**Hand-over after the visit: benchtop fraction collector**

The customer equips teaching and small research labs. They need a benchtop fraction collector that shares the outflow of a liquid chromatograph among 36 tubes unattended.

- **Tubes:** up to 25 mm across and 50 to 150 mm long. Most are flat-bottomed, some round-bottomed. A full load weighs 3 kg. The outlet stays within 20 mm of the tube's mouth, so that drops don't splash. A full rack must lift out by hand.
- **Speed:** half a second at most to the neighbouring tube.
- **Outlet:** carries up to 0.1 kg of tubing and accessories. The line is 1/16 inch tube with a 1/4-28 flat-bottom fitting, water at 0.1 bar.
- **Waste:** flow between fractions goes to a 1/4 inch drain hose. A spill of 0.75 litre must stay in the machine.
- **Room:** 320 mm wide and 350 mm deep, plugs apart. It works with 75 mm tubes under a shelf 300 mm above the bench. With the longest tubes it may stand 400 mm high. Changing over takes no tools.
- **Mass:** 5.5 kg at most without tubes; one person carries it.
- **Control:** fractions by time, drops, volume or detector peak. Programs survive a power cut. Nine-pin serial port, signals for a detector and a 24 V valve, and a stop key that works even if the processor hangs.
- **Supply and surroundings:** 24 V DC, about 25 W; 0 to 40 °C; splashes of water-based buffer, some with alcohol.

We expect 1,000 a year. It is a middle-priced instrument: cost matters, but it must feel solid.

We assemble and test in-house. Around us are the usual suppliers of an instrument maker: machine shops, moulders, foundries, extruders, sheet-metal and plating firms, printing bureaus, circuit-board assemblers and catalogue houses.

**Design reasoning**

**What the tubes and the shelf demand**

Thirty-six 25 mm tubes need holes of 27 mm. I set them 6 by 6, at 32 mm across and 29.5 mm front to back. The outlet must therefore cover 160 x 147.5 mm, plus a place over a drain. The forces are small: 3 kg of tubes on the rack and 0.1 kg at the outlet. Height is the harder problem, because 150 mm tubes and a 300 mm shelf don't agree.

**Move the outlet, not the tubes**

A turntable with one ring of 36 places at 32 mm pitch has a circumference of 1,152 mm, so it is 367 mm across and too wide. A sliding rack would have to swing 3 kg about and needs its own travel as free bench. So the rack stands still, and a light arm crosses it from a tower at the back, with a head running along the arm. Travel is 190 mm across (X) and 186 mm front to back (Y).

**A tower that sinks into its base**

A tower fixed high enough for 150 mm tubes would be 347.5 mm tall. Mine slides 77.5 mm, from 270 to 347.5 mm overall. Two 6.35 mm aluminium side plates carry everything above. They slide in a folded steel foot and sink through slots in the base until they end 8.5 mm over the bench.

The sliding mass is about 2.7 kg, or 26 N. A gas spring gives 25 N extended and 30 N closed at 20 °C, and 30 x 313 / 293 = 32 N closed at 40 °C; its seal and the guides must hold the difference of up to 6 N. Two M5 knobs then clamp the plates to the foot's uprights. Half a turn moves a knob 0.4 mm, which is the play on each side.

The tower can't sink further for 50 mm vials, so the rack itself rises in four steps of 7.5 mm. Without these, the nozzle would hang 39 mm above such a vial.

**Driving X**

At 160 mm/s a screw of 8 mm lead would turn at 1,200 rpm. A 20-tooth GT2 pulley moves 40 mm a turn and needs 240 rpm, so a belt it is, straight off a NEMA 17 stepper at 0.2 mm a step.

The carriage rides on two hardened 10 mm rods, 47 mm apart. The lower takes two plastic bushes, the upper a floating fork, so the rods can't fight each other. With the head right forward, 0.11 kg acts 255 mm from the rods. With the arm's own weight that makes about 440 N mm, or 9 N on each rod. Friction at 0.2, the belt's offset and acceleration together ask for some 6 N; the drive gives 14 N.

The belt pulls 18 mm from the bushes' axis and the bush centres are 26.5 mm apart. The slide would lock only at a friction of 26.5 / (2 x 18) = 0.7.

**Driving Y without a motor on the arm**

A motor on the carriage would add 0.22 kg, more than arm and carriage weigh, and its lead would flex all day. So the second motor stays in the tower and turns a 5 mm flatted shaft along X. A 16-tooth pulley slides on this shaft and drives a 4 mm belt inside the arm, 0.16 mm a step. At 12 N the torque is 12 x 5.1 = 61 N mm. Even a 4 mm round core would let the belt lag by only 0.04 mm.

The head hangs 17 mm to the left of its rail. A single round rail would let it swing, and the 8 mm between the belt's two runs leaves little height for a second. One 5 mm square rail does the job: 0.06 mm of play allows 0.8 degrees of roll each way, 0.2 mm at the nozzle. Under 1.1 N at mid-span the rail sags 0.02 mm. The slider needs about 3 N of the 12 N available.

**The arm**

The arm is milled from aluminium 6061 with a floor and walls of mostly 1.5 mm. At 1,000 a year, milling avoids a casting tool and gives true belt and rail seats in few set-ups. An ABS cover closes it. Over 20 K the cover grows about 0.4 mm more than the arm, so it is fixed at the tip and slotted elsewhere. A spring of about 19 N slides the arm forward to tighten its belt, and three screws lock it. The X idler is set the same way.

**Counting drops, catching waste**

The nozzle is turned from PET, with a 1.0 mm bore. An infrared beam crosses a glass sleeve 8 mm below its tip, still inside the head. At the rear end of Y the head stands over a sloping polypropylene trough with a hose barb. If no hose is fitted, the waste falls into the pan. The pan holds about 0.9 litre (249 x 199 x 19 mm, less its posts).

**The rack**

Two polypropylene sides carry a top plate and two shelves, and slide on a folded stainless stand. The webs between holes are as little as 2.5 mm wide, so the top plate is hard-rolled 301. Both shelves are 0.76 mm stainless, cut alike with a 10 mm centring hole under each place. Unpierced, the tube shelf would bend by about 2 mm under 30 N spread over its 187 mm span. A row of six holes leaves 118 of its 178 mm, so it bends by 2 x 178 / 118 = 3 mm at most, toward more clearance.

For slim tubes a stainless guide plate with 12.6 mm holes lies on the top plate. Its notched corners fit round that plate's four screw heads with 0.3 mm of play, and a lip at front and back lets a finger lift it off for 25 mm tubes. The plate for 12 mm tubes comes with the machine; for other sizes it is cut to order, with holes 0.6 mm wider than the tube. Two sprung posts hold the rack's height, and both must be pressed before it moves.

**How the pieces are made**

At this volume, moulds pay for base, hood, pan, trough, rack sides, carriage and head. Draft and even walls follow from that. Frames and panels are laser-cut and folded, with clinched nuts, because thin sheet holds too few threads. Shaft, knobs and idlers come from bar. Motors, belts, rods, bearings, gas spring, display and sockets are bought.

**Cables and the liquid line**

Both motors stand still within the tower, so only two thin flat cables follow the axes. They roll at radii of about 16 and 6.5 mm and are 0.1 mm thick. The leads from the tower to the foot's sockets roll in one loop between two clips, so the solder joints don't move. The liquid line stays outside in loose loops, held at the hood and at the arm's shoulder.

**Assembly and service**

Foot on to base; then shelf, motor, board and X belt as one unit, on to the left plate. Next come rods, gantry, Y motor and right plate. The tower is lowered into its foot, then head, console floor, hood, panels, pan and rack follow. Once the hood and the shaft's own clips and pulley are off, the flatted shaft draws out sideways to free the Y belts. The arm's locking screws are reached through its cover.

**Check against the brief**

- **36 tubes of 25 mm:** met for flat-bottomed and round-bottomed ones. On a plain shelf the long round-bottomed ones would slip and lean, hence the centring holes. A tube of 25 x 150 mm still has 1.3 mm of play at the top plate and 0.3 mm at the shelf. Its mouth is 137.5 mm above the centre of its round end and the plate 30.2 mm, so the mouth strays (1.3 + 0.3) x 137.5 / 30.2 - 0.3 = 7 mm. In a bore of 23 mm that leaves 4.5 mm; half a drop takes 1.8 mm and the nozzle's error an estimated 1 mm.
- **Slim tubes:** in a 27 mm hole one of 12 mm would stand (27 - 12) / 2 = 7.5 mm off centre, and drops would fall beside it. The guide plate holds it to 0.6 mm. That is met for flat-bottomed ones, and for round-bottomed ones up to 100 mm long: their mouths stray (0.6 + 0.3) x 94 / 39.1 - 0.3 = 1.9 mm, which leaves 3.1 mm in a bore of 10 mm, where half a drop and the nozzle's error take 2.8 mm. At 12 x 110 mm and 14 x 150 mm only 2.9 mm is left, so these aren't shown until the nozzle's error has been measured. Missed for round-bottomed tubes under 14 mm across and over 110 mm long: at 12 x 150 mm the mouth strays 3 mm. These need a second guide nearer the mouth, whose height and fixing have to be worked out; the model doesn't have it. Missed too for tubes of 10 mm or less, which slip through both shelves: they need narrower centring holes, which the model doesn't have. Vials of 28 mm don't enter.
- **Outlet within 20 mm of the mouth:** met. It is 16.3 mm at 150 mm length with the tower right up, 13.8 mm at 75 mm with it right down, and 16.3 mm at 50 mm with the rack three steps up; the shelf's sag under a full load adds up to 3 mm. The tower clamps at any height, so with a full rack it goes 2.5 mm lower for 150 mm tubes, and 5 mm up with the rack's fourth step for 50 mm ones; the outlet is then at 13.8 mm for these too. That leaves 20 - 13.8 - 3 = 3.2 mm for round bottoms, which sink 1 mm into a 10 mm centring hole at 25 mm across and 2.7 mm at 12 mm. The head clears the tubes by 5.7 mm at 150 mm with the tower right up, but by only 3.2 mm wherever the outlet is at 13.8 mm; play takes an estimated 1 mm of that at the front row.
- **Full rack lifts out:** met, with a knack. The stand's ears reach 11 mm under the parked arm, and the rack's rear edge 22 mm under the console, so one lifts it about 18 mm, brings it 25 mm forward and 15 mm left, then up. With the rack on its upper steps, the tower has to be raised first.
- **Half a second a tube:** 0.28 s for 32 mm at 2 m/s² and 160 mm/s; to be tested.
- **0.1 kg at the outlet:** met by both drives, as worked above.
- **Liquid fitting and 0.1 bar:** the port fits; flow to be tested.
- **Drain and 0.75 litre spill:** hose barb fitted; about 0.9 litre, met.
- **Footprint:** 280 x 311 mm over the cord clip, of 320 x 350 mm; met.
- **Height:** 270 mm for 75 mm tubes, under the 300 mm shelf, and 347.5 mm of the allowed 400 mm at most, without tools; met.
- **Mass:** 4.85 kg with the guide plate, of 5.5 kg; met.
- **Control, memory and stop key:** planned for the boards, with a separate stop wire to both drivers; the nine-pin serial socket and one for detector and valve are drawn; all to be tested.
- **24 V, 25 W, 0 to 40 °C:** designed for; to be tested.
- **Splashes:** stainless, polypropylene and coated metal face the liquid; alcohol on the ABS and on the acrylic display window to be tested, and so is liquid entering over the splash wall, where the arm passes.
- **Middle price:** not costed; parts and assembly have to be priced at 1,000 a year before release.

Two points stay open. There are no encoders, so lost steps show only at the next homing, and until then drops may miss their tube; homing between rows would take longer than the half second allowed, so the motors need encoders. And the tower's balance leans on seal drag, which varies between gas springs; their maker must guarantee enough of it, or the guides need a friction pad.

design.py (build123d, millimetres) builds the pieces and their assembly, and ends with product, the parts list, where each made piece names the folder of its shop programs. Its other words: bodies: what moves as one, the first standing still; joins: how the copies of a body hold; joints: a tree, each at 0 in the pose drawn; after: joints that move first; holds_by: the pair that keeps a setting, or hand, or load; stops: copies that meet at the end of a range; couples: gears, screws, belts and cables; cables: drawn only; order: each copy with the way it comes from, and how far; show: about six seconds of the product at work; comes_out: pulls right out; limbs: a latch, tab or flap that bends as part of its piece; carries: the load of its use; yearly: how many are made in a year; spec: the ratings, loads, sizes and flows of such a product; drives: what moves each axis; tools: tool points with their payload. Part 1 of 4:

FILE: design.py
"""Benchtop X-Y fraction collector: a belt-driven arm and drop head over a 36-place tube rack."""
import functools
import math

from build123d import *


UP, DOWN, RIGHT, LEFT, BACK, FRONT = (0, 0, 1), (0, 0, -1), (1, 0, 0), (-1, 0, 0), (0, 1, 0), (0, -1, 0)
SIDES = (-1, 1)
CUT = Mode.SUBTRACT
DRAFT, SHUT_OFF, RELIEF_W = 0.6, 3, 1.3
GA16, GA18, GA20, GA22 = 1.52, 1.21, 0.91, 0.76  # sheet gauges; each bends at a radius of one thickness
M3_CLEAR, M4_CLEAR, TAPPING_CLEAR, TAPPING_PILOT, LARGE_PILOT, CLINCH_HOLE, COUNTERSINK, LEAD_IN = 3.4, 4.5, 2.5, 1.7, 2.3, 4.2, 6.72, 0.4
LARGE_CLINCH_HOLE, STUD_HOLE, INSERT_HOLE = 5.4, 4, 4  # for an M4 clinch nut, an M4 clinch stud and an M3 insert

# Base
BASE_W, BASE_FRONT, BASE_REAR, BASE_LOW, BASE_TOP, BASE_LEAN, WALL = 280, -155, 137, 8, 38, 6, 3
RIB_T, RIB_LOW, RIBS_X, RIBS_Y = 1.8, 14, (-100, -35, 35, 100), (-120, -48, 22, 100)
FOOT_H, FOOT_SEAT, REAR_FEET_Y = 10, 2.8, 122  # well behind the tower's weight when pan and rack are out
FEET = [(x, y) for x in (RIBS_X[0], RIBS_X[-1]) for y in (RIBS_Y[0], REAR_FEET_Y)]

# Tower: its side plates slide in a fixed foot, a gas spring bears its weight, and two knobs clamp the plates to the foot's uprights
CLOSED_H, TOWER_RANGE = 270, (-31.5, 46)
GAS_AT, GAS_L, GAS_STROKE, GAS_ROD, GAS_TUBE, GAS_BODY, GAS_STUD = (8, 108), 192, 80, 4, 12, 107, 7
GAS_FORCE = 25  # 30 N when closed; with its seal's drag it holds the tower's 26 N at any height
WELL_D, WELL_WALL, WELL_LOW, SOCKET_D, SOCKET_DEEP = 15, 2.5, 10.5, 4.6, 5  # a funnel in the base leads its rod into a socket
PLATE_OUT, PLATE_T, PLATE_FRONT, PLATE_REAR, PLATE_LOW, PLATE_TOP = 124, 6.35, 70, 129.5, 40, 254
PLATE_IN, PLATE_MID = PLATE_OUT - PLATE_T, PLATE_OUT - PLATE_T / 2
SKIRT_FRONT, SKIRT_REAR, SKIRT_TOP, SKIRT_PLAY, SKIRT_RETURN, SKIRT_RELIEFS = 66.5, 133, 130, 0.4, 104, (42, 66)
SKIRT_BIB = (118, 134)  # half width and top of the front wall, which laps the splash wall at full rise
SKIRT_HALF = PLATE_OUT + SKIRT_PLAY + GA16
SKIRT_SCREWS = [(s * x, y) for s in SIDES for x, y in ((85, 77), (110.5, 122))]
UPRIGHT_Y, UPRIGHT_TOP, GUIDE_AT, GUIDE_HEAD = (115.5, 136), 262, (122, 121), 5.5
PANEL_Y, PANEL_HALF = SKIRT_REAR + GA18, 131.3
PANEL_SCREWS = [(s * 110.5, z) for s in SIDES for z in (52, 120)]
SOCKET_Z, JACK_X, SWITCH_X, SIGNAL_X, SERIAL_X, SERIAL_PITCH = 52, -45, -12, 40, 78, 25
SPLASH_Y, SPLASH_LOW, SPLASH_TOP, SPLASH_FLANGE = 64, 85, 201, (165, 193)
SPLASH_SCREWS = [(77, 171), (77, 187)]
REAR_Y, REAR_HALF, REAR_LOW, REAR_TOP, REAR_SCREWS_Z = 148, 132.5, 95, 298, (192, 240)
REAR_IN, CORD_CLIP = REAR_Y - GA18, (-PLATE_MID, 116)
BUNDLE_D, BAND_W, BAND_T, BAND_SCREW = 8, 10, 1.2, 12  # the leads to the foot's panel, and the two P-clips between which they roll
TOWER_CLIP, PANEL_CLIP, TAB_Y, TAB_W = (32, 155), (68, 68), 122, 14  # one clip on a tab of the drive shelf, one on the panel
CLIP_STUDS = [(TOWER_CLIP[0], TOWER_CLIP[1] - BAND_SCREW), (PANEL_CLIP[0], PANEL_CLIP[1] + BAND_SCREW)]

# Hood and console; outlines are (y, z)
HOOD_HALF, HOOD_TAPER, HOOD_EDGE, HOOD_FRONT = 136, 4, 4, 61
HOOD_CREST, HOOD_BROW, HOOD_CREASE, HOOD_NOSE, HOOD_HEM = (REAR_Y, CLOSED_H - TOWER_RANGE[0]), (117, 299), (93, 272), (22, 256), 78
NOSE_Y, NOSE_LIP, CHEEK_LOW, CHEEK_IN, CORNER_TOP = 19.5, 250, 236, 121, 192
GRIP_LOW, GRIP_HIGH, GRIP_REAR, GRIP_FLOOR, GRIP_GROOVES, GRIP_PITCH = 199, 234, 141, 129.3, 4, 7
KNOB_AT, KNOB_D, KNOB_L, KNOB_NECK_D, KNOB_NECK_L = (128, 208.5), 16, 7, 10, 4.2
KNOB_THREAD, KNOB_PITCH, KNOB_STUD, KNOB_RUN_OUT, KNOB_SLACK = 5, 0.8, 8, 1.3, 180  # half a turn frees the tower
HOOD_BOSSES = [(s * 116, 293.5) for s in SIDES]
DECK_SLOPE = math.degrees(math.atan2(HOOD_CREASE[1] - HOOD_NOSE[1], HOOD_CREASE[0] - HOOD_NOSE[0]))
FACE_SLOPE = math.degrees(math.atan2(HOOD_BROW[1] - HOOD_CREASE[1], HOOD_BROW[0] - HOOD_CREASE[0]))
DECK = Plane(Location((0, *HOOD_NOSE), (DECK_SLOPE, 0, 0)))
FACE = Plane(Location((0, *HOOD_CREASE), (FACE_SLOPE, 0, 0)))
FILM_T, DECK_FILM_HALF, FACE_FILM_HALF = 0.4, 104, 127
DISPLAY_AT, VIEW, PANE, PANE_T = (-33, 16.5), (97, 14), (103, 18), 1.5
LCD_BOARD, LCD_HOLES, SPACER_L = (122, 33), (115, 25.2), 8
LCD_POSTS = [(DISPLAY_AT[0] + a * LCD_HOLES[0] / 2, DISPLAY_AT[1] + b * LCD_HOLES[1] / 2) for a in SIDES for b in SIDES]
SOFT_AT, SOFT_KEY, SOFT_PITCH, SOFT_COUNT = (DISPLAY_AT[0], 64), (14, 6.5), 20, 5
MAIN_AT, MAIN_KEY, MAIN_PITCH, MAIN_COUNT, KEY_FRAME = (64, 33), (13, 20), 17, 3, (58, 29)
KEY_ROWS = [(SOFT_AT, SOFT_KEY, SOFT_PITCH, SOFT_COUNT), (MAIN_AT, MAIN_KEY, MAIN_PITCH, MAIN_COUNT)]
KEY_PLAY, KEY_SPACER, KEY_SWITCH_H, KEY_GAP, PCB_T = 0.3, 6, 5, 0.3, 1.6
KEY_BOARD, KEY_POSTS = (-85, 103, 19.5, 71), [(-63, 52), (-3, 52), (-33, 33), (30, 33), (98, 43)]
KEY_PLUGS = {"main": 38, "display": 58, "lamp": 76}  # along the key board's rear edge
SOFFIT_Y, SOFFIT_Z, SOFFIT_TOP, SOFFIT_REAR = 29.5, 248, 254, 98  # 20 over the inlet port, for its nut and the tube's bend
SOFFIT_SCREWS_Y = (77, 92)
LAMP_AT, LAMP_D, LAMP_L = (99, 58), 3.5, 13  # set back, right of the inlet's travel and over the arm's

# Drain trough; it grows deeper and wider toward its outlet at the right
TROUGH_X, TROUGH_RIM, TROUGH_OUT, TROUGH_DEEP, TROUGH_WALL = (-101, 99), 188, (16, 20), (13, 27), 1.6
TROUGH_SCREWS_X, TROUGH_SCREW_DROP, TROUGH_EAR_T = (-108.5, 105), 4.5, 2.5
SPIGOT_AT, SPIGOT_D, SPIGOT_BORE, SPIGOT_NECK = (90, -15), 6.6, 4.2, 3  # over the pan, which takes the waste if no hose is on
BARBS, BARB_D, BARB_L, BARB_TAPER = 2, 7.8, 4.5, 10  # for 1/4 inch drain hose

# Liquid line: held by a tube eye on the hood's right flank and by a grommet in the arm's shoulder, it hangs free for each axis
EYE_D, EYE_BORE, EYE_L, EYE_FLOOR = 13.5, 10.5, 9.5, 3.5
EYE_FOOT_D, EYE_GAP, EYE_LEAD = 7, 1.4, 0.5  # a 1/16 inch tube is pressed in under the rim, which squeezes it by 0.2
LINE_EYE, LINE_GUIDE, LINE_HOLE, LINE_GROMMET = (50, 246), (0, 246), 2.5, (4, 1.5, 6.5, 1.2)  # the last: hole, bore, flange and its thickness

# X axis
X_RANGE = (-104, 86)
ROD_D, ROD_Y, RODS_Z, CLIP_T, CLIP_GROOVE, CLIP_D = 10, 122, (197, 244), 0.9, 7, 14  # the bushes run on the lower rod, 18 from the belt
BUSH_OD, BUSH_L, BUSH_FLANGE, BOSS_D, BUFFER_T, BUFFER_D, STOP_GAP = 12, 10, 18, 17.4, 3, 17, 0.5
FORK, FORK_L, CARRIAGE_REAR, CARRIAGE_TOP, FLEX_Z = (10.3, 11), 6, 132, 254, 196  # the fork floats up and down on the upper rod
FORK_SET = 0.13  # forward, so that the arm is level when its weight lays the fork's rear flank on the rod
BELT_PITCH, BELT_BACK, BELT_LAND = 2, 0.376, 0.254  # GT2
BELT_TOOTH = [(0.216, 0.706), (0.481, 0.471), (0.68, 0)]
PULLEY_TEETH, PULLEY_MID, BELT_W = 20, 11.5, 6
X_MOTOR_X, X_IDLER_X, X_BELT_Y, X_BELT_Z, SHELF_Z = 96, -121, 107.5, 181, 163
SHELF_TOP = SHELF_Z + GA16
SHELF_SCREWS, SHELF_REAR_SCREWS = [(140.5, 171.5), (140.5, 181)], [(s * 55, 172) for s in SIDES]  # the former's heads pass behind the uprights
PLATE_WINDOW, PRONG_W, PRONG_PLAY = (97, 118, 189.5), 6.3, 0.15  # the shelf's prongs locate each plate by this window
SLIDE_SCREWS_X, SPRING_X, SPRING_L, SPRING_D, SPRING_WIRE = (-108, -69), -98, 18, 6, 0.8
POST_D, POST_FOOT, SMALL_GROOVE, POST_THREAD, X_IDLER_W, X_IDLER_FLANGE, X_IDLER_RIM = 5, 7.938, (3.2, 0.7), 6, 9, 14, 1
CLAMP_X, CLAMP_TEETH, CLAMP_W, CLAMP_H, CLAMP_FRONT, CLAMP_EARS, CLAMP_SCREW_DZ, SQUEEZE = -4, 7, 8, 16.4, 5, 2, 5.7, 0.08
LEG_Y, LEG_T, LEG_REAR, FIN_T, FIN_LOW, FIN_TOP = 116.2, 3, 120.6, 1.6, 169.5, 177  # the carriage's leg behind the belt, and its home flag
X_HOME, SENSOR_PITCH, SENSOR_EAR_T = (-94, 84), 19, 3
MOTOR_S, MOTOR_L, MOTOR_PITCH, MOTOR_PILOT, SHAFT_D, SHAFT_FLAT = 42.3, 34, 31, 22, 5, 2  # NEMA 17
MOTOR_HOLES = [(a * MOTOR_PITCH / 2, b * MOTOR_PITCH / 2) for a in SIDES for b in SIDES]

# Y axis and arm; outlines are (y, z), thicknesses run from the arm's left face
Y_RANGE = (-92, 94)
ARM_X, ARM_T, ARM_WALL, COVER_T, ARM_LOW, ARM_ROOF, ARM_TIP, ARM_ROOT = 15, 12, 1.5, 1.5, 208.5, 234.5, -148, 128
ARM_OUTLINE = [(ARM_TIP, ARM_LOW), (ARM_ROOT, ARM_LOW), (ARM_ROOT, ARM_ROOF), (17.5, ARM_ROOF), (17.5, 254.5), (12, 254.5), (-141, 222.5), (ARM_TIP, 222.5)]
SLOT_Y, SLOT_Z, SLOT_W, SLOT_DEEP = (-145, 80), 214, 4, 2.1
DRIVE_Y, Y_BELT_Z, Y_IDLER_Y, Y_TEETH, Y_BELT_W, Y_BELT_AT = 92, 216, -137, 16, 4, 9.2
RAIL, RAIL_R, RAIL_AT, RAIL_PLAY, Y_SEATS, SEAT_L, SEAT_LEVEL = 5, 0.3, 6, 0.06, (-126, 80), 3, 6.5  # a square rail, which takes the head's roll
RAIL_TAIL, RAIL_HOLE = 5, 2.4  # an M2 screw clamps its rear end flat on the seat; the front end is free to grow
PAD, PAD_T, BAND_TOP, FLEX_RIB = (8.2, 7.4), 1.5, 211.7, (-34, 233, 235)
ROOT_FROM, ROOT_WEB, POCKET_R, NOOK_R, TENSION = 101, 4, 2.5, 1.25, 1
ARM_SCREWS, ARM_PLAY, ARM_SPRING, LUG_L = [(107, 229.8), (119, 229.8), (113, 213.2)], 0.5, (104, 221.5), 2.5
ARM_PADS, PAD_L, LEDGE_T = (81, 121), 5, 2.5  # the arm's weight lays it level on two pads, under it in front and over it behind
COVER_SCREWS = [(-145.5, 219), (-70, 233.8), (13, 250.5), (124.5, 213)]
PULLEY_WAY, PIN_D, PIN_SEAT, PIN_DEEP = 10.4, 3, 2.97, 3
Y_IDLER_W, Y_IDLER_FLANGE, Y_IDLER_RIM, Y_IDLER_BORE = 5.2, 10.6, 0.5, 3.1
SLIDER_Y, SLIDER_LOW, TONGUE_T, LUG_T = (9, 25), 212.15, 3, 4.5  # from the drop line
FLEX_T, FLEX_R, FLEX_LANE = 0.1, 6.5, (2.1, 5.1)  # a flat cable, 2.5 wide, rolls in the arm at 65 times its thickness
SHAFT_BEARING, PULLEY_BEARING, BEARING_FLANGE_T, END_PLAY = (5, 11, 4, 12.6), (8, 12, 3.5, 13.6), 0.8, 0.3  # MF115, MF128: bore, outside, width, flange
HOUSING_D, HOUSING_L, HOUSING_SINK = 16, 8.7, 0.9  # the carriage's boss for two of the latter
Y_MOTOR_X, Y_MOTOR_Z, LINK_BELT_X = -91, 120, -111.2
BRACKET_SCREWS = [(125.5, 104), (125.5, 136)]
WEB_T, SENSOR_WALL_Y, SENSOR_THREAD, SENSOR_PAD, Y_HOME_X = 3, 80, 7, 6, 10.2  # the switch's lower screw ends between the two bearings
FLAG_DROOP = 0.3  # the switch is set low, since the head hangs in the play of rail and slider

# Head, from the drop line and the head's underside
DROP_X, DROP_Y, HEAD_LOW = 4, -41, 208
HEAD_X, HEAD_HALF, HEAD_H, HEAD_WALL, CAP_T = (-10, 10.6), 11, 15.5, 1.6, 1.5
HEAD_SCREWS, COLLAR_D, COLLAR_H = [(7.6, s * 6.2) for s in SIDES], 14, 2.5
HOOP_X, HOOP_Y, HOOP_D, HOOP_BORE, HOOP_RISE = -2, (8, 15), 13, 9.5, 6
FORMER_T, FORMER_THREAD, FORMER_PITCH, STEM_L, NOZZLE_L, NOZZLE_D, NOZZLE_BORE = 2, 10, 0.75, 5.6, 7.4, (3, 1.6), 1
PORT_D, PORT_PITCH, PORT_CORE, PORT_THREAD, PORT_DEEP = 6.35, 0.907, 5.5, 4.95, 6.35  # 1/4-28 flat-bottom port
NUT_D, NUT_H, TUBE_D = 9.5, 4, 1.6  # its nut, for 1/16 inch tube
BEAM_DROP, LENS_H, SLEEVE_D, SLEEVE_L, SLEEVE_SEAT, FLAG_T = 8, 1.5, 9, 11, 0.5, 1.5  # the beam lies 3 under the longest hanging drop
FORMER_Z = HEAD_H + COLLAR_H
OPTIC_Z = FORMER_Z - NOZZLE_L - BEAM_DROP - LENS_H
TONGUE_LOW = SLOT_Z - TONGUE_T / 2 - HEAD_LOW
DROP_BOARD, DROP_BOARD_T, SLEEVE_WAY, DROP_PLUG, PLUG_W = (-8.1, 10.3, -9.1, 9.1), 0.8, 9.6, (-5.6, 5.6), 4  # between the tongue and the head
OPTIC_Y, OPTIC_PITCH, OPTIC_LEAD, LEAD_HOLE = 6.05, 2.54, 0.5, 0.8  # emitter and detector hang from it by their leads
DROP_BOARD_Z = TONGUE_LOW + TONGUE_T
HEAD_SEAT = DROP_BOARD_Z + DROP_BOARD_T

# Pan and rack; the rack's y runs from its middle
PAN_Y, PAN_FLOOR, PAN_H, PAN_WALL, PAN_LEAN, PAN_R = -46.5, (251, 200.5), 21, 1.8, 5, 8
RACK_Y, RACK_HALF_W, RACK_HALF_L, RACK_WALL, RACK_LOW, RACK_TOP, RACK_RETURN = -53, 104, 94, 2.5, 83, 145, 10.5
RACK_WINDOW, RACK_WINDOW_TOP, RACK_RIB, RACK_SLITS, SLIT_LOW, TAB_HALF = (19, 72.5), 125.5, 2, (22, 69), 131.5, 7
LUG_H, TOP_Z, SHELVES_Z, TUBE_HOLE, TUBE_PITCH, TUBE_ROWS = 6.2, 139, (83, 97.5), 27, (32, 29.5), 6
CENTRING_HOLE, GUIDE_HOLE, GUIDE_PLAY, GUIDE_HALF_W, GUIDE_LIP = 10, 12.6, 0.3, 98.5, 20  # for round bottoms, and for tubes of 12
TOP_SCREWS = [(a * 96, b * 84) for a in SIDES for b in SIDES]
STAND_Z, STAND_HALF_W, STAND_HALF_L, STAND_TOP, STAND_SILL, STAND_WINDOW, EAR_Z = 46, 101.25, 91, 132.3, 70, 92, 60
LATCH_X, LATCH_HALF, LATCH_Z, LATCH_TOP, LATCH_NECK, RACK_STEP, RACK_STEPS = 98, 16.5, 87.5, 125, (10.5, 80.5), 7.5, 5
RACK_RISE, GUIDE_Y, PEG_D, TOOTH = (RACK_STEPS - 1) * RACK_STEP, 82, 4, (11, 3)
LATCH_BITE, LATCH_TONGUE, LATCH_SWING, LATCH_STOP = 2, 50, 3.7, 91.9
LUG_BACK, SHELF_SLOT = 4, 1.1
TIE_SCREWS = [(a * x, b * y) for a in SIDES for b in SIDES for x, y in ((91, 16.6), (92.5, 72.1))]  # the lower shelf ties the sides together
LOCATORS, PEG_SLOT = [(a * 108, b * 81) for a in SIDES for b in SIDES], 2.4  # pegs at the left only: the rear in a hole, the front in a slot
PAN_PADS = [(a * 91, b * 10) for a in SIDES for b in SIDES]

# Main board, upright on the drive shelf's apron; its own y points down, so that the row of plugs is the lowest
BOARD_AT, BOARD, BOARD_HOLES = (28, 126), (160, 64), [(-76, 28), (76, 28), (-76, -28), (42, -28)]
BOARD_Y, APRON = PLATE_FRONT + SPACER_L, (-54, 110, 92)
PLUGS = {"power": (17, 25), "x motor": (55, 25), "y motor": (-55, 25), "carriage": (32, 27), "signals": (-31, 26), "console": (17, 3), "x home": (33, -5), "serial": (-13, 26)}
PLUG_Y, LOOP_Y, RISER_CLIP = BOARD_Y + PCB_T + 7, 137, (130, 228)  # plug faces, the X loop, the clip of the console's cable
RISER, HOME_WAY, GROMMET_HOLE = (-107.5, 124.5), (-68, 77), 8  # grommets in the drive shelf
BOARD_POSTS = [(BOARD_AT[0] + x, BOARD_AT[1] - y) for x, y in BOARD_HOLES]

# Carriage board, behind the arm's root: it joins the flat cables of both axes and the Y home switch's lead
LINK_AT, LINK_BOARD, LINK_HOLES, LINK_RISE = (LOOP_Y, 228.5), (-7.5, 7.5, -25.5, 20.5), [(0, -12), (0, 9)], 8.4
LINK_PLUGS = {"main": (0, -20.5), "head": (-4.6, 0), "y home": (0, 17)}
LINK_POSTS = [(LINK_AT[0] + y, LINK_AT[1] + z) for y, z in LINK_HOLES]


# ---------------------------------------------------------------- features
def rect(x0, x1, y0, y1, r=0, mode=Mode.ADD):
    """A rectangle between its edges, in the open sketch."""
    with Locations(((x0 + x1) / 2, (y0 + y1) / 2)):
        if r:
            RectangleRounded(abs(x1 - x0), abs(y1 - y0), r, mode=mode)
        else:
            Rectangle(abs(x1 - x0), abs(y1 - y0), mode=mode)


def outline(points, mode=Mode.ADD):
    """A polygon through its corners, in the open sketch."""
    area = sum(a[0] * b[1] - a[1] * b[0] for a, b in zip(points, [*points[1:], points[0]]))
    Polygon(*(points if area > 0 else points[::-1]), align=None, mode=mode)


def circles(centres, d, mode=CUT):
    with Locations(*centres):
        Circle(d / 2, mode=mode)


def block(x0, x1, y0, y1, z0, z1, draft=0, r=0, mode=Mode.ADD):
    """A pad or pocket that starts at z0 and narrows by its draft toward z1."""
    with BuildSketch(Plane.XY.offset(z0), mode=Mode.PRIVATE) as section:
        rect(x0, x1, y0, y1, r)
    extrude(section.sketch, abs(z1 - z0), dir=(0, 0, z1 - z0), taper=draft, mode=mode)


def boss(start, way, d, length, draft=0, mode=Mode.ADD):
    """A round pad that narrows by its draft along way."""
    with Locations(at(start, way)):
        if draft:
            Cone(d / 2, d / 2 - length * tan(draft), length, align=(None, None, Align.MIN), mode=mode)
        else:
            Cylinder(d / 2, length, align=(None, None, Align.MIN), mode=mode)


def bore(start, way, d, depth, draft=0):
    boss(start, way, d, depth, draft, CUT)


def lead_in(start, way, d):
    """The chamfer at the mouth of a bore."""
    bore(start, way, d + 2 * LEAD_IN, LEAD_IN + 0.1, 45)


def tapped(start, way, d, pitch, depth):
    """A blind thread, with its drilled hole running two pitches further."""
    bore(start, way, d, depth)
    bore(start, way, d - pitch, depth + 2 * pitch)


def turned(profile):
    """Revolves a half section of (radius, z) about Z."""
    with BuildSketch(Plane.XZ, mode=Mode.PRIVATE) as section:
        outline(profile)
    revolve(section.sketch, Axis.Z)


def flange(plane, a, b, t, length, angle=90):
    """Bends a leg up (or down, if negative) from the edge a-b of a sheet that lies on plane, left of a-b.
    Gives the leg's plane: its x runs from a along the edge, and the leg lies toward its -y."""
    start, width = plane.from_local_coords(a), math.dist(a, b)
    edge = Plane(start, x_dir=plane.from_local_coords(b) - start, z_dir=plane.z_dir)
    hinge = Axis(edge.from_local_coords((0, 0, 2 * t if angle > 0 else -t)), edge.x_dir * (-1 if angle > 0 else 1))
    root = Face(Wire.make_polygon([edge.from_local_coords(p) for p in ((0, 0, 0), (width, 0, 0), (width, 0, t), (0, 0, t))]))
    corner, x_end, z_end = [Vector(Vertex(p).rotate(hinge, abs(angle))) for p in (start, start + edge.x_dir, start + edge.z_dir)]
    leg = Plane(corner, x_dir=x_end - corner, z_dir=z_end - corner)
    revolve(root, hinge, abs(angle))
    extrude(root.rotate(hinge, abs(angle)), length, dir=-leg.y_dir)
    return leg


def at(point, way=UP, across=None):
    """A place whose z points along way."""
    return Plane(point, x_dir=across or (BACK if abs(Vector(way).X) > 0.9 else RIGHT), z_dir=way).location


def tan(degrees):
    return math.tan(math.radians(degrees))


def pitch_r(teeth):
    return teeth * BELT_PITCH / (2 * math.pi)


def idler_r(teeth):
    """The plain barrel on which the belt's teeth ride."""
    return round(pitch_r(teeth) - BELT_LAND - BELT_TOOTH[0][1], 2)


def hood_x(y):
    return HOOD_HALF - (REAR_Y - y) * tan(HOOD_TAPER)


def keys(centre, size, pitch, count):
    return [(centre[0] + (k - (count - 1) / 2) * pitch, centre[1]) for k in range(count)]


def belt_grooves(places, y, mode):
    """Grooves for the teeth of a GT2 belt, which point to -y from its pitch line y; in the open sketch."""
    root = y - BELT_LAND - 0.16
    circles([(x, root) for x in places], 1.2, mode)
    for x in places:
        rect(x - 0.6, x + 0.6, root, y, mode=mode)


def pulley_teeth(teeth):
    """The outline of a GT2 pulley, in the open sketch."""
    tip = pitch_r(teeth) - BELT_LAND
    Circle(tip)
    with PolarLocations(tip, teeth):
        SlotOverall(1.52, 1.2, mode=CUT)


# ---------------------------------------------------------------- base and tower
def make_base():
    half, under = BASE_W / 2, BASE_TOP - WALL
    with BuildPart() as base:
        block(-half, half, BASE_FRONT, BASE_REAR, BASE_LOW, BASE_TOP, BASE_LEAN)
        fillet(base.edges().filter_by(lambda e: e.center().Z > BASE_LOW + 1), 2)
        block(WALL - half, half - WALL, BASE_FRONT + WALL, BASE_REAR - WALL, BASE_LOW, under, BASE_LEAN, mode=CUT)
        for x in RIBS_X:  # ribs
            block(x - RIB_T / 2, x + RIB_T / 2, BASE_FRONT + 3.2, BASE_REAR - 3.2, under, RIB_LOW, DRAFT)
        for y in RIBS_Y:
            end = PLATE_IN - 2 if y > PLATE_FRONT else half - 3.2
            block(-end, end, y - RIB_T / 2, y + RIB_T / 2, under, RIB_LOW, DRAFT)
        for x, y in FEET:  # bosses with rubber seats
            boss((x, y, under), DOWN, 9.5, under - FOOT_H, DRAFT)
            block(x - 10, x + 10, y - RIB_T / 2, y + RIB_T / 2, under, FOOT_H, DRAFT)
            block(x - RIB_T / 2, x + RIB_T / 2, y - 10, y + 10, under, FOOT_H, DRAFT)
            bore((x, y, FOOT_H), UP, 5, 6)
            bore((x, y, FOOT_H), UP, 4.6, under - FOOT_H, DRAFT)
        for x, y in SKIRT_SCREWS:  # seats of the tower foot's inserts
            boss((x, y, under), DOWN, 9.5, 7, DRAFT)
            bore((x, y, BASE_TOP), DOWN, 5, 6)
            bore((x, y, BASE_TOP), DOWN, 4.4, 8)
        for s in SIDES:  # the side plates sink through these
            block(s * (PLATE_IN - 0.7), s * (PLATE_OUT + 0.7), PLATE_FRONT - 0.7, PLATE_REAR + 0.7, BASE_TOP, under, r=0.8, mode=CUT)
        throat = WELL_LOW + SOCKET_DEEP  # the gas spring's well, on a rib of its own
        bowl = throat + (WELL_D - SOCKET_D) / 2
        block(GAS_AT[0] - RIB_T / 2, GAS_AT[0] + RIB_T / 2, GAS_AT[1], BASE_REAR - 3.2, under, RIB_LOW, DRAFT)
        for grow, top, mode in ((WELL_WALL, under, Mode.ADD), (0, BASE_TOP, CUT)):
            with BuildPart(mode=Mode.PRIVATE) as well:
                turned([(0, WELL_LOW - grow), (SOCKET_D / 2 + grow - 0.1, WELL_LOW - grow), (SOCKET_D / 2 + grow, throat - 0.4 * grow),
                        (WELL_D / 2 + grow, bowl - 0.4 * grow), (WELL_D / 2 + grow + 0.3, top), (0, top)])
            with Locations(GAS_AT):
                add(well.part, mode=mode)
        for x, y in LOCATORS[:2]:  # pegs that locate the pan
            boss((x, RACK_Y + y, BASE_TOP), UP, 4.6, 4, 5)
    return base.part


def make_tower_foot():
    t, high, flat, sole = GA16, SKIRT_TOP - BASE_TOP, SKIRT_HALF - 2 * GA16, SKIRT_RETURN - 4
    front = Plane((0, SKIRT_FRONT + t, BASE_TOP), x_dir=RIGHT, z_dir=FRONT)
    rear = Plane((0, SKIRT_REAR - t, BASE_TOP), x_dir=LEFT, z_dir=BACK)
    flank, corner, (y0, y1), tab = SKIRT_REAR - SKIRT_FRONT - 4 * t, SKIRT_REAR - 2 * t, UPRIGHT_Y, PLATE_IN - 1.5
    with BuildPart() as foot:
        with BuildSketch(front):
            rect(-flat, flat, 0, high)
            rect(-SKIRT_BIB[0], SKIRT_BIB[0], high - 2, SKIRT_BIB[1] - BASE_TOP, 1.5)
            rect(-sole, sole, 0, 2 * t, mode=CUT)
            for s in SIDES:
                rect(s * sole, s * (sole + 2), 0, 3 * t, mode=CUT)
        extrude(amount=t)
        flange(front, (-sole, 2 * t), (sole, 2 * t), t, 13, -90)
        for s in SIDES:
            leg = flange(front, *[(s * flat, 0), (s * flat, high)][::s], t, flank, -90)
            flange(leg, (0, -flank), (high, -flank), t, flat - SKIRT_RETURN, -90)
            for x0, x1, rise in ((SKIRT_RETURN, tab, 2 * t), (tab, tab + 2, 3 * t)):  # a tab of the return lies on the base
                block(s * x0, s * x1, corner, SKIRT_REAR, BASE_TOP, BASE_TOP + rise, mode=CUT)
            for z in SKIRT_RELIEFS:  # corner reliefs
                block(s * (flat - 1), s * 135, SKIRT_FRONT - 1, SKIRT_FRONT + 4, z - 2, z + 2, mode=CUT)
            with BuildSketch(Plane.YZ.offset(s * (SKIRT_HALF - t / 2))):  # the upright
                outline([(y0 - 2, SKIRT_TOP), (corner - 0.8, SKIRT_TOP), (corner - 0.8, SKIRT_TOP + 2), (y1, SKIRT_TOP + 8), (y1, UPRIGHT_TOP - 2), (y1 - 2, UPRIGHT_TOP),
                         (y0 + 5, UPRIGHT_TOP), (y0, UPRIGHT_TOP - 5), (y0, SKIRT_TOP + 2)])
            extrude(amount=t / 2, both=True)
        for s in SIDES:
            flange(rear, *[(s * SKIRT_RETURN, 2 * t), (s * tab, 2 * t)][::s], t, 13, -90)
        with BuildSketch(Plane.YZ):  # the guide screws' heads end the travel; the knobs' studs have more room
            for (y, z), d, spare in ((GUIDE_AT, GUIDE_HEAD, 0), (KNOB_AT, KNOB_THREAD, 2)):
                with Locations((y, z + sum(TOWER_RANGE) / 2)):
                    SlotCenterToCenter(TOWER_RANGE[1] - TOWER_RANGE[0] + spare, d + 0.25, rotation=90)
        extrude(amount=SKIRT_HALF, both=True, mode=CUT)
        for x, y in SKIRT_SCREWS:
            bore((x, y, BASE_TOP), UP, M4_CLEAR + 0.3, t)
        for x, z in PANEL_SCREWS:
            bore((x, SKIRT_REAR, z), FRONT, CLINCH_HOLE, t)
    return foot.part


def vents(*levels):
    with Locations(*[(0, z) for z in levels]), GridLocations(9, 0, 14, 1):
        SlotOverall(20, 3.5, rotation=90, mode=CUT)


def make_foot_panel():
    t, low, half = GA18, BASE_TOP + 0.3, SKIRT_RETURN - 2
    back = Plane((0, PANEL_Y, 0), x_dir=RIGHT, z_dir=FRONT)
    with BuildPart() as panel:
        with BuildSketch(back):
            rect(-PANEL_HALF, PANEL_HALF, low, SKIRT_TOP, 2)
            rect(-half, half, low, low + 2 * t, mode=CUT)
            for s in SIDES:
                rect(s * half, s * (half + 2), low, low + 3 * t, mode=CUT)
                circles([(s * PANEL_HALF, z + 1) for z in SKIRT_RELIEFS], 4)
            circles(PANEL_SCREWS, 4)
            with BuildSketch(mode=CUT):
                circles([(JACK_X, SOCKET_Z)], 12.2, Mode.ADD)
                rect(JACK_X - 7, JACK_X + 7, SOCKET_Z - 5.6, SOCKET_Z + 5.6, mode=Mode.INTERSECT)
            circles([(SIGNAL_X, SOCKET_Z)], 16.2)
            circles(CLIP_STUDS[1:], STUD_HOLE)
            circles([(SERIAL_X + s * SERIAL_PITCH / 2, SOCKET_Z) for s in SIDES], M3_CLEAR)
            rect(SERIAL_X - 9.3, SERIAL_X + 9.3, SOCKET_Z - 5, SOCKET_Z + 5, 2, CUT)
            rect(SWITCH_X - 9.6, SWITCH_X + 9.6, SOCKET_Z - 6.5, SOCKET_Z + 6.5, mode=CUT)
            vents(82)
        extrude(amount=t)
        flange(back, (-half, low + 2 * t), (half, low + 2 * t), t, 9)
    return panel.part


PLATE_TAPS = [*SPLASH_SCREWS, *BRACKET_SCREWS, RISER_CLIP, GUIDE_AT]
PLATE_EDGE_TAPS = [*[((REAR_IN, z, PLATE_T / 2), LEFT, 3, 0.5, 8) for z in REAR_SCREWS_Z], *[((y, SOFFIT_Z, PLATE_T / 2), FRONT, 3, 0.5, 8) for y in SOFFIT_SCREWS_Y]]
PLATE_SEATS = [*[((ROD_Y, z), ROD_D + 0.03) for z in RODS_Z], ((DRIVE_Y, Y_BELT_Z), SHAFT_BEARING[1] - 0.01)]


def make_side_plate_blank():
    y0, y1, top = PLATE_WINDOW
    with BuildPart() as blank:
        with BuildSketch() as section:
            outline([(PLATE_FRONT, PLATE_LOW), (PLATE_REAR, PLATE_LOW), (PLATE_REAR, SHELF_Z), (REAR_IN, SHELF_Z), (REAR_IN, PLATE_TOP),
                     (SOFFIT_REAR + 3, PLATE_TOP), (SOFFIT_REAR + 3, SOFFIT_Z), (PLATE_FRONT, SOFFIT_Z)])
            fillet(section.vertices(), 1.5)
            rect(81, 118, 52, 92, 5, CUT)
            rect(81, 113, 102, 150, 5, CUT)
            rect(y0, y1, SHELF_Z + 2, top, 3, CUT)  # the X idler stands in this window
            rect(y0, y1, SHELF_Z, SHELF_Z + 6, mode=CUT)
            for y, half in ((y0 + 1.6, 1.6), (X_BELT_Y, 4), (y1 - 1.6, 1.6)):  # the prongs lie between these reliefs
                rect(y - half, y + half, SHELF_Z - 2.5, SHELF_Z + 2, 1.5, CUT)
        extrude(amount=PLATE_T)
    return blank.part


def make_side_plate():
    with BuildPart() as plate:
        add(make_side_plate_blank())
        for y, z in PLATE_TAPS:
            bore((y, z, 0), UP, 3, PLATE_T)
        for y, z in SHELF_SCREWS:
            bore((y, z, 0), UP, M3_CLEAR + 0.2, PLATE_T)
        for centre, d in PLATE_SEATS:
            bore((*centre, 0), UP, d, PLATE_T)
            lead_in((*centre, 0), UP, d)
            lead_in((*centre, PLATE_T), DOWN, d)
        bore((*KNOB_AT, 0), UP, KNOB_THREAD, PLATE_T)
        for tap in PLATE_EDGE_TAPS:
            tapped(*tap)
    return plate.part


def make_splash_wall():
    t, flat = GA18, PLATE_OUT - GA18
    front = Plane((0, SPLASH_Y + t, 0), x_dir=RIGHT, z_dir=FRONT)
    with BuildPart() as wall:
        with BuildSketch(front):
            rect(-flat, flat, SPLASH_LOW, SPLASH_TOP, 1.5)
            circles([(x, TROUGH_RIM - TROUGH_SCREW_DROP) for x in TROUGH_SCREWS_X], CLINCH_HOLE)
        extrude(amount=t)
        for s in SIDES:
            flange(front, *[(s * flat, z) for z in SPLASH_FLANGE][::s], t, 17, -90)
            for y, z in SPLASH_SCREWS:
                bore((s * PLATE_OUT, y, z), (s, 0, 0), M3_CLEAR + 0.2, t)
    return wall.part


def spring_window(x0, x1, seat):
    """The spring's window, with a tongue that enters its coil at the end it bears on."""
    rect(x0, x1, X_BELT_Y - SPRING_D / 2 - 0.2, X_BELT_Y + SPRING_D / 2 + 0.2, mode=CUT)
    rect(seat - 1.5, seat + 1.5, X_BELT_Y - 1.5, X_BELT_Y + 1.5, 0.5)


SLIDE_SCREWS, X_HOME_SCREWS = [(x, X_BELT_Y) for x in SLIDE_SCREWS_X], [(X_HOME[0], X_HOME[1] + s * SENSOR_PITCH / 2) for s in SIDES]


def make_drive_shelf():
    t, top = GA16, Plane.XY.offset(SHELF_Z)
    half, front, rear, (left, right, low) = PLATE_IN - 2 * t, PLATE_FRONT + 2 * t, REAR_IN - 2 * t, APRON
    y0, y1, tray, ear = PLATE_WINDOW[0] + PRONG_PLAY, PLATE_WINDOW[1] - PRONG_PLAY, 134, REAR_IN - 0.8
    with BuildPart() as shelf:
        with BuildSketch(top):
            rect(-half, half, front, rear)
            rect(-half, left - 2, PLATE_FRONT, front)
            rect(100, half + 2.5, 86, tray - 2)
            for x in (left - 1, right + 1):  # reliefs of the apron's bend
                rect(x - 1, x + 1, PLATE_FRONT, front + 1, mode=CUT)
            rect(right, half, front, front + 1, mode=CUT)
            rect(half - 1, half + 3, tray - 2, tray, mode=CUT)
            for s in SIDES:
                rect(s * (half - 5), s * half, rear, ear)
                for y in (y0, y1 - PRONG_W):
                    rect(s * 110, s * (PLATE_OUT - 2), y, y + PRONG_W, 1.5)
            rect(-116, -104, PLATE_FRONT, 100.3, mode=CUT)  # way for the link belt
            circles([RISER, HOME_WAY], GROMMET_HOLE)  # open at one side, so that a cable goes in with its plug on
            rect(-half, RISER[0], RISER[1] - 2.2, RISER[1] + 2.2, mode=CUT)
            rect(HOME_WAY[0] - 2.2, HOME_WAY[0] + 2.2, PLATE_FRONT, HOME_WAY[1], mode=CUT)
            circles([(X_MOTOR_X, X_BELT_Y)], MOTOR_PILOT + 0.3)
            circles([(X_MOTOR_X + a, X_BELT_Y + b) for a, b in MOTOR_HOLES], M3_CLEAR)
            spring_window(SPRING_X - 4, SPRING_X + SPRING_L, SPRING_X + SPRING_L)
            rect(-45, GAS_AT[0] - 14, 92, 129, 5, CUT)
            rect(GAS_AT[0] + 14, 66, 92, TAB_Y, 2, CUT)  # way for the flat cable; the gas spring bears on the bridge between the two
            circles([GAS_AT], LARGE_CLINCH_HOLE)
            circles([*SLIDE_SCREWS, *X_HOME_SCREWS], CLINCH_HOLE)
        extrude(amount=t)
        x, z = CLIP_STUDS[0]
        flange(top, (x - TAB_W / 2, TAB_Y), (x + TAB_W / 2, TAB_Y), t, SHELF_Z - t - z + 6, -90)  # the tab carries the leads' clip
        bore((x, TAB_Y - t, z), FRONT, STUD_HOLE, t)
        for s in SIDES:
            flange(top, *[(s * half, tray), (s * half, ear)][::s], t, 20)
            for y, z in SHELF_SCREWS:
                bore((s * PLATE_IN, y, z), (-s, 0, 0), CLINCH_HOLE, t)
        flange(top, (half - 7, rear), (7 - half, rear), t, 11.5)
        for x, z in SHELF_REAR_SCREWS:
            bore((x, REAR_IN, z), FRONT, CLINCH_HOLE, t)
        flange(top, (left, front), (right, front), t, SHELF_Z - t - low, -90)  # the apron carries the main board
        with BuildSketch(Plane.XZ.offset(-PLATE_FRONT)):
            rect(left + 13, right - 13, low + 13, SHELF_Z - 17, 5)
            circles(BOARD_POSTS, CLINCH_HOLE, Mode.ADD)
        extrude(amount=-t, mode=CUT)
    return shelf.part


def make_idler_slide():
    with BuildPart() as slide:
        with BuildSketch():
            rect(X_IDLER_X - 5.5, SLIDE_SCREWS_X[1] + 7, X_BELT_Y - 7, X_BELT_Y + 7, 2)
            circles([(X_IDLER_X, X_BELT_Y)], M3_CLEAR)
            with Locations(*SLIDE_SCREWS):
                SlotOverall(M3_CLEAR + 3, M3_CLEAR, mode=CUT)
            spring_window(SPRING_X, SPRING_X + SPRING_L + 4, SPRING_X)
        extrude(amount=GA16)
    return slide.part


def make_motor_bracket():
    t, half, rear = GA16, 23, DRIVE_Y + 23.5
    face = Plane.YZ.offset(Y_MOTOR_X - t)
    web = PLATE_IN + Y_MOTOR_X - 4 * t
    with BuildPart() as bracket:
        with BuildSketch(face):
            rect(DRIVE_Y - 22, rear, Y_MOTOR_Z - half, Y_MOTOR_Z + half)
            circles([(DRIVE_Y, Y_MOTOR_Z)], MOTOR_PILOT + 0.3)
            circles([(DRIVE_Y + a, Y_MOTOR_Z + b) for a, b in MOTOR_HOLES], M3_CLEAR)
        extrude(amount=t)
        leg = flange(face, (rear, Y_MOTOR_Z - half), (rear, Y_MOTOR_Z + half), t, web, -90)
        flange(leg, (0, -web), (2 * half, -web), t, PLATE_REAR - rear - 3 * t)
        with BuildSketch(Plane.YZ.offset(-PLATE_IN)), Locations(*BRACKET_SCREWS):  # the motor is pulled down with 20 N to tighten the link belt, and then locked
            SlotOverall(M3_CLEAR + 2.4, M3_CLEAR, rotation=90)
        extrude(amount=t, mode=CUT)
    return bracket.part


REAR_SCREWS = [(s * PLATE_MID, z) for s in SIDES for z in REAR_SCREWS_Z]


def make_rear_panel():
    t, low, half = GA18, REAR_LOW + 2 * GA18, REAR_HALF - 2.5
    back = Plane((0, REAR_Y, 0), x_dir=RIGHT, z_dir=FRONT)
    with BuildPart() as panel:
        with BuildSketch(back):
            rect(-REAR_HALF, REAR_HALF, low, REAR_TOP, 2)
            circles([*REAR_SCREWS, *SHELF_REAR_SCREWS, *HOOD_BOSSES], 4)
            circles([CORD_CLIP], CLINCH_HOLE)
            vents(130, 274)
        extrude(amount=t)
        flange(back, (-half, low), (half, low), t, REAR_Y - PANEL_Y - 2 * t - 2.3)  # a lip closes the gap to the foot
    return panel.part


# ---------------------------------------------------------------- hood and console
def tapered(profile, inset):
    """A side outline, run out to the hood's tapering flanks less inset."""
    with BuildPart() as solid:
        with BuildSketch(Plane.YZ):
            outline(profile)
        extrude(amount=HOOD_HALF + 5, both=True)
        with BuildSketch():
            outline([(s * (hood_x(y) - inset), y) for s, y in ((1, 0), (1, 160), (-1, 160), (-1, 0))])
        extrude(amount=320, mode=Mode.INTERSECT)
    return solid.part


def hood_roof(depth):
    """The line of deck, display face and top, at a depth under their outer faces."""
    line = [Vector(*p) for p in (HOOD_NOSE, HOOD_CREASE, HOOD_BROW, HOOD_CREST)]
    inward = [Vector(d.Y, -d.X) for d in [(b - a).normalized() for a, b in zip(line, line[1:])]]
    mitres = [inward[0], *[(a + b) / (1 + a.dot(b)) for a, b in zip(inward, inward[1:])], inward[-1]]
    return [tuple(p + m * depth)[:2] for p, m in zip(line, mitres)]


def grip_pocket(s, grow):
    """The ribbed hand grip in a flank; grown by a wall, it is the bulge behind it."""
    sections = []
    for y, spread in ((GRIP_REAR + grow, 0), (NOSE_Y + 1, 1.5) if grow else (HOOD_FRONT - 1, 1)):
        with BuildSketch(Plane.XZ.offset(-y)) as section:
            rect(s * (GRIP_FLOOR - spread - grow), s * 140, GRIP_LOW - spread - grow, GRIP_HIGH + spread + grow)
        sections.append(section.sketch)
    return loft(sections, ruled=True, mode=Mode.PRIVATE)


def hood_skin():
    nose = [(NOSE_Y, HOOD_NOSE[1] - 2), (NOSE_Y, CHEEK_LOW + 1)]
    hem = [(HOOD_FRONT, CHEEK_LOW - 0.5), (HOOD_FRONT, SPLASH_LOW), (131, 83), (139, HOOD_HEM), (REAR_Y, HOOD_HEM - 0.5)]
    with BuildPart() as skin:
        add(tapered([*hood_roof(0)[::-1], *nose, *hem], 0))
        ridge = skin.edges().filter_by(lambda e: abs(e.center().X) > 100 and e.center().Z > CHEEK_LOW + 2 and e.center().Y < REAR_Y - 1)
        fillet(ridge, HOOD_EDGE)
    return skin.part


def hood_room():
    roof = hood_roof(WALL)
    lip = NOSE_Y + 2.5
    with BuildPart() as room:
        add(tapered([(lip, 40), (lip, roof[0][1] - 0.1), *roof[1:-1], (roof[-1][0] + 5, roof[-1][1] + 0.4), (roof[-1][0] + 5, 40)], WALL))
    return room.part


def console_opening(plane, slope, centre, size, depth):
    """An opening in the deck or display face; its upper wall stands plumb, so that a slide from above forms it."""
    sections = []
    for level in (-depth, 0.5):
        lean = (level + depth) * tan(slope + 2)
        with BuildSketch(plane.offset(level), mode=Mode.PRIVATE) as section:
            rect(centre[0] - size[0] / 2, centre[0] + size[0] / 2, centre[1] - size[1] / 2, centre[1] + size[1] / 2 + lean, 1)
        sections.append(section.sketch)
    loft(sections, ruled=True, mode=CUT)

@functools.cache
def hood_moulding():
    skin = hood_skin()
    with BuildPart() as hood:
        add(skin)
        add(hood_room(), mode=CUT)
        block(-CHEEK_IN, CHEEK_IN, 0, 30, 230, NOSE_LIP, mode=CUT)
        for s in SIDES:
            add(grip_pocket(s, 2.5) & skin)
            add(grip_pocket(s, 0), mode=CUT)
            for k in range(GRIP_GROOVES):
                z = GRIP_LOW + (k + 1) * GRIP_PITCH
                boss((s * (GRIP_FLOOR - 1), HOOD_FRONT - 1, z), (s, GRIP_REAR - HOOD_FRONT + 1, 0), 1.4, GRIP_REAR - HOOD_FRONT - 1, mode=CUT)
            edge = hood_x(HOOD_FRONT)  # the bevelled corner that wraps the splash wall
            with BuildSketch(Plane.XY.offset(SPLASH_LOW)):
                outline([(s * (edge - d), HOOD_FRONT + y) for d, y in ((7, 0), (7, 2.5), (4.7, 2.5), (2.5, 5.5), (1, 5.5), (1, 0))])
            extrude(amount=CORNER_TOP - SPLASH_LOW)
            with BuildSketch(Plane.XY.offset(SPLASH_LOW - 1)):
                outline([(s * (edge + d), HOOD_FRONT + y) for d, y in ((-3.5, 0), (1, 6), (1, 0))])
            extrude(amount=CORNER_TOP - SPLASH_LOW + 1, mode=CUT)
        for x, z in HOOD_BOSSES:
            with BuildPart(mode=Mode.PRIVATE) as post:
                boss((x, REAR_IN, z), FRONT, 6.4, 34, -DRAFT)
                with BuildSketch(Plane.XZ.offset(-REAR_IN)):
                    rect(x - 0.8, x + 0.8, z, z + 8)
                extrude(amount=33, taper=-DRAFT)
            add(post.part & tapered([*hood_roof(1.5), (REAR_Y, 200), (HOOD_NOSE[0], 200)], 1.5))
            bore((x, REAR_IN, z), FRONT, LARGE_PILOT + 0.1, 20, DRAFT)
        for row in KEY_ROWS:
            for centre in keys(*row):
                console_opening(DECK, DECK_SLOPE, centre, [size + 2 * KEY_PLAY for size in row[1]], WALL)
        console_opening(FACE, FACE_SLOPE, DISPLAY_AT, (VIEW[0] + 2, VIEW[1] + 0.4), WALL)
        console_opening(FACE, FACE_SLOPE, DISPLAY_AT, (PANE[0] + 0.6, PANE[1] + 0.4), PANE_T)
    return hood.part


CONSOLE_SCREWS = [(plane.from_local_coords(post), -plane.z_dir) for plane, posts in ((DECK, KEY_POSTS), (FACE, LCD_POSTS)) for post in posts]
FLANK_OUT = Vector(1, -tan(HOOD_TAPER), 0).normalized()
FLANK_EYE = at((hood_x(LINE_EYE[0]), *LINE_EYE), FLANK_OUT, UP)


def make_hood():
    with BuildPart() as hood:
        add(hood_moulding())
        for s in SIDES:
            bore((s * HOOD_HALF, *KNOB_AT), (-s, 0, 0), KNOB_NECK_D + 0.2, 12)
        for start, way in CONSOLE_SCREWS:
            bore(start, way, M3_CLEAR, WALL)
            bore(start, way, COUNTERSINK, 1.7, 45)
        bore(FLANK_EYE.position, -FLANK_OUT, INSERT_HOLE, WALL + 0.5)  # for the liquid line's eye
    return hood.part


def make_hood_knob():
    r, neck, stud = KNOB_D / 2, KNOB_NECK_D / 2, KNOB_THREAD / 2
    with BuildPart() as knob:
        turned([(0, -KNOB_STUD), (stud - 0.6, -KNOB_STUD), (stud, 0.6 - KNOB_STUD), (stud, 0), (neck, 0), (neck, KNOB_NECK_L), (r - 0.5, KNOB_NECK_L), (r, KNOB_NECK_L + 0.5),
                (r, KNOB_NECK_L + KNOB_L - 0.5), (r - 0.5, KNOB_NECK_L + KNOB_L), (0, KNOB_NECK_L + KNOB_L)])
    return knob.part


SOFFIT_SCREWS = [(s * PLATE_MID, y) for s in SIDES for y in SOFFIT_SCREWS_Y]


def make_console_floor():
    t, floor = GA18, Plane.XY.offset(SOFFIT_Z)
    front, half, wing = SOFFIT_Y + 2 * t, PLATE_OUT + 1, CHEEK_IN + 1.3
    with BuildPart() as soffit:
        with BuildSketch(floor):
            rect(-half, half, PLATE_FRONT, SOFFIT_REAR, 2)
            rect(-wing, wing, front, PLATE_FRONT + 2)
            circles([LAMP_AT], LAMP_D + 0.2)
            circles(SOFFIT_SCREWS, M3_CLEAR + 0.2)
        extrude(amount=t)
        flange(floor, (-wing, front), (wing, front), t, SOFFIT_TOP - SOFFIT_Z - 2 * t)
    return soffit.part


def key_holes(row):
    with Locations(*keys(*row)):
        RectangleRounded(row[1][0] + 2 * KEY_PLAY, row[1][1] + 2 * KEY_PLAY, 2 + KEY_PLAY, mode=CUT)


def make_deck_overlay():
    with BuildPart() as film:
        with BuildSketch():
            rect(-DECK_FILM_HALF, DECK_FILM_HALF, 2.5, 72, 4)
            key_holes(KEY_ROWS[0])
            with Locations(MAIN_AT):
                RectangleRounded(KEY_FRAME[0] + 0.4, KEY_FRAME[1] + 0.4, 2.2, mode=CUT)
        extrude(amount=FILM_T)
    return film.part


def make_key_frame():
    with BuildPart() as frame:
        with BuildSketch():
            RectangleRounded(*KEY_FRAME, 2)
            key_holes(((0, 0), *KEY_ROWS[1][1:]))
        extrude(amount=FILM_T)
    return frame.part


def make_display_overlay():
    with BuildPart() as film:
        with BuildSketch():
            rect(-FACE_FILM_HALF, FACE_FILM_HALF, 0.4, 35.6, 1)
            with Locations(DISPLAY_AT):
                RectangleRounded(*VIEW, 0.5, mode=CUT)
        extrude(amount=FILM_T)
    return film.part


def make_window():
    with BuildPart() as pane:
        with BuildSketch():
            RectangleRounded(*PANE, 1)
        extrude(amount=PANE_T)
    return pane.part


def key_mat(size, pitch, count):
    """A silicone mat whose rim stands on the key board; z = 0 is the deck's inside."""
    half_x, half_y, web = (count - 1) * pitch / 2 + size[0] / 2 + 2.5, size[1] / 2 + 3, 1
    with BuildPart() as mat:
        block(-half_x, half_x, -half_y, half_y, 0, -KEY_SPACER, r=2)
        block(1.2 - half_x, half_x - 1.2, 1.2 - half_y, half_y - 1.2, -KEY_SPACER, -web, r=1, mode=CUT)
        for x, y in keys((0, 0), size, pitch, count):
            block(x - size[0] / 2, x + size[0] / 2, -size[1] / 2, size[1] / 2, 0, WALL + FILM_T + 0.6, r=2)
            bore((x, y, -web), UP, 4.5, web + KEY_SWITCH_H + KEY_GAP - KEY_SPACER)  # room for the switch's plunger
    return mat.part


def make_soft_keys():
    return key_mat(*KEY_ROWS[0][1:])


def make_main_keys():
    return key_mat(*KEY_ROWS[1][1:])


def make_key_board():
    with BuildPart() as board:
        with BuildSketch():
            rect(*KEY_BOARD)
            circles(KEY_POSTS, 3.2)
        extrude(amount=PCB_T)
    return board.part


def make_main_board():
    with BuildPart() as board:
        with BuildSketch():
            Rectangle(*BOARD)
            circles(BOARD_HOLES, 3.2)
        extrude(amount=PCB_T)
    return board.part


def make_carriage_board():
    with BuildPart() as board:
        with BuildSketch():
            rect(*LINK_BOARD)
            circles(LINK_HOLES, TAPPING_CLEAR)
        extrude(amount=PCB_T)
    return board.part


def make_drop_board():
    with BuildPart() as board:
        with BuildSketch():
            rect(*DROP_BOARD)
            circles([(0, 0)], SLEEVE_WAY)
            circles(HEAD_SCREWS, TAPPING_CLEAR)
            with GridLocations(OPTIC_PITCH, 2 * OPTIC_Y, 2, 2):
                Circle(LEAD_HOLE / 2, mode=CUT)
        extrude(amount=DROP_BOARD_T)
    return board.part


def trough_body(inset):
    (x0, x1), (shallow, deep), (narrow, wide) = TROUGH_X, TROUGH_DEEP, TROUGH_OUT
    with BuildPart() as body:
        with BuildSketch() as rim:
            outline([(x0 + inset, -inset), (x0 + inset, inset - narrow), (x1 - inset, inset - wide), (x1 - inset, -inset)])
            fillet(rim.vertices(), 3 - inset)
        extrude(amount=deep + 2, dir=DOWN, taper=1)
        with BuildSketch(Plane.XZ):
            outline([(x0, 1), (x0, inset - shallow), (x1, inset - deep), (x1, 1)])
        extrude(amount=wide, mode=Mode.INTERSECT)
    return body.part


BARB_Z = -TROUGH_DEEP[1] - SPIGOT_NECK
SPIGOT_TIP = BARB_Z - BARBS * BARB_L


def make_trough():
    with BuildPart() as trough:
        add(trough_body(0))
        for x, end in zip(TROUGH_SCREWS_X, TROUGH_X):
            way = math.copysign(1, x)
            block(end - way * 3, x + way * 5, -TROUGH_EAR_T, 0, 0, -2 * TROUGH_SCREW_DROP, DRAFT)
            with BuildSketch(Plane.XZ):  # the ears hook over their screws
                circles([(x, -TROUGH_SCREW_DROP)], M3_CLEAR, Mode.ADD)
                outline([(x + s * (M3_CLEAR / 2 + d), -k * TROUGH_SCREW_DROP) for s, d, k in ((1, 0, 1), (1, 0.1, 2), (-1, 0.1, 2), (-1, 0, 1))])
            extrude(amount=TROUGH_EAR_T, mode=CUT)
        boss((*SPIGOT_AT, BARB_Z), UP, SPIGOT_D, SPIGOT_NECK + 2)
        for k in range(BARBS):
            boss((*SPIGOT_AT, BARB_Z - k * BARB_L), DOWN, BARB_D, BARB_L, BARB_TAPER)
        add(trough_body(TROUGH_WALL), mode=CUT)
        bore((*SPIGOT_AT, 4 - TROUGH_DEEP[1]), DOWN, SPIGOT_BORE, 4 - TROUGH_DEEP[1] - SPIGOT_TIP, DRAFT)
    return trough.part


def make_tube_eye():
    r = EYE_D / 2
    with BuildPart() as eye:
        turned([(M3_CLEAR / 2, 0), (EYE_FOOT_D / 2, 0), (EYE_FOOT_D / 2, EYE_GAP), (r - EYE_LEAD, EYE_GAP), (r, EYE_GAP + EYE_LEAD), (r, EYE_L - 0.3), (r - 0.3, EYE_L),
                (EYE_BORE / 2, EYE_L), (EYE_BORE / 2, EYE_FLOOR), (M3_CLEAR / 2, EYE_FLOOR)])
    return eye.part


# ---------------------------------------------------------------- X axis
ROD_HALF, GROOVE_W, ROD_CHAMFER = PLATE_OUT - 0.5, CLIP_T + 0.1, 0.6
CARRIAGE_X = [s * (PLATE_IN - CLIP_T - BUFFER_T - STOP_GAP) - end for s, end in zip(SIDES, X_RANGE)]  # faces of the bushes


def make_x_rod():
    r, g = ROD_D / 2, CLIP_GROOVE / 2
    end = [(r, PLATE_IN - CLIP_T), (g, PLATE_IN - CLIP_T), (g, PLATE_IN - CLIP_T + GROOVE_W), (r, PLATE_IN - CLIP_T + GROOVE_W), (r, ROD_HALF - ROD_CHAMFER), (r - ROD_CHAMFER, ROD_HALF), (0, ROD_HALF)]
    with BuildPart() as rod:
        turned([*[(x, -z) for x, z in end[::-1]], *end])
    return rod.part


def make_buffer_ring():
    with BuildPart() as ring:
        with BuildSketch():
            Circle(BUFFER_D / 2)
            Circle(ROD_D / 2 - 0.15, mode=CUT)
        extrude(amount=BUFFER_T)
    return ring.part


def idler(teeth, width, flange_d, flange_t, bore_d):
    r, waist, inner = flange_d / 2, idler_r(teeth), bore_d / 2
    with BuildPart() as wheel:
        turned([(inner, 0), (r, 0), (r, flange_t), (waist, flange_t), (waist, width - flange_t), (r, width - flange_t), (r, width - 0.15), (r - 0.15, width), (inner, width)])
    return wheel.part


def make_x_idler():
    return idler(PULLEY_TEETH, X_IDLER_W, X_IDLER_FLANGE, X_IDLER_RIM, POST_D)


POST_SHOULDER = X_BELT_Z - X_IDLER_W / 2 - SHELF_TOP - GA16
POST_CLIP = POST_SHOULDER + X_IDLER_W + 0.25
POST_TOP, POST_JOURNAL = POST_CLIP + 2, POST_D - 0.08
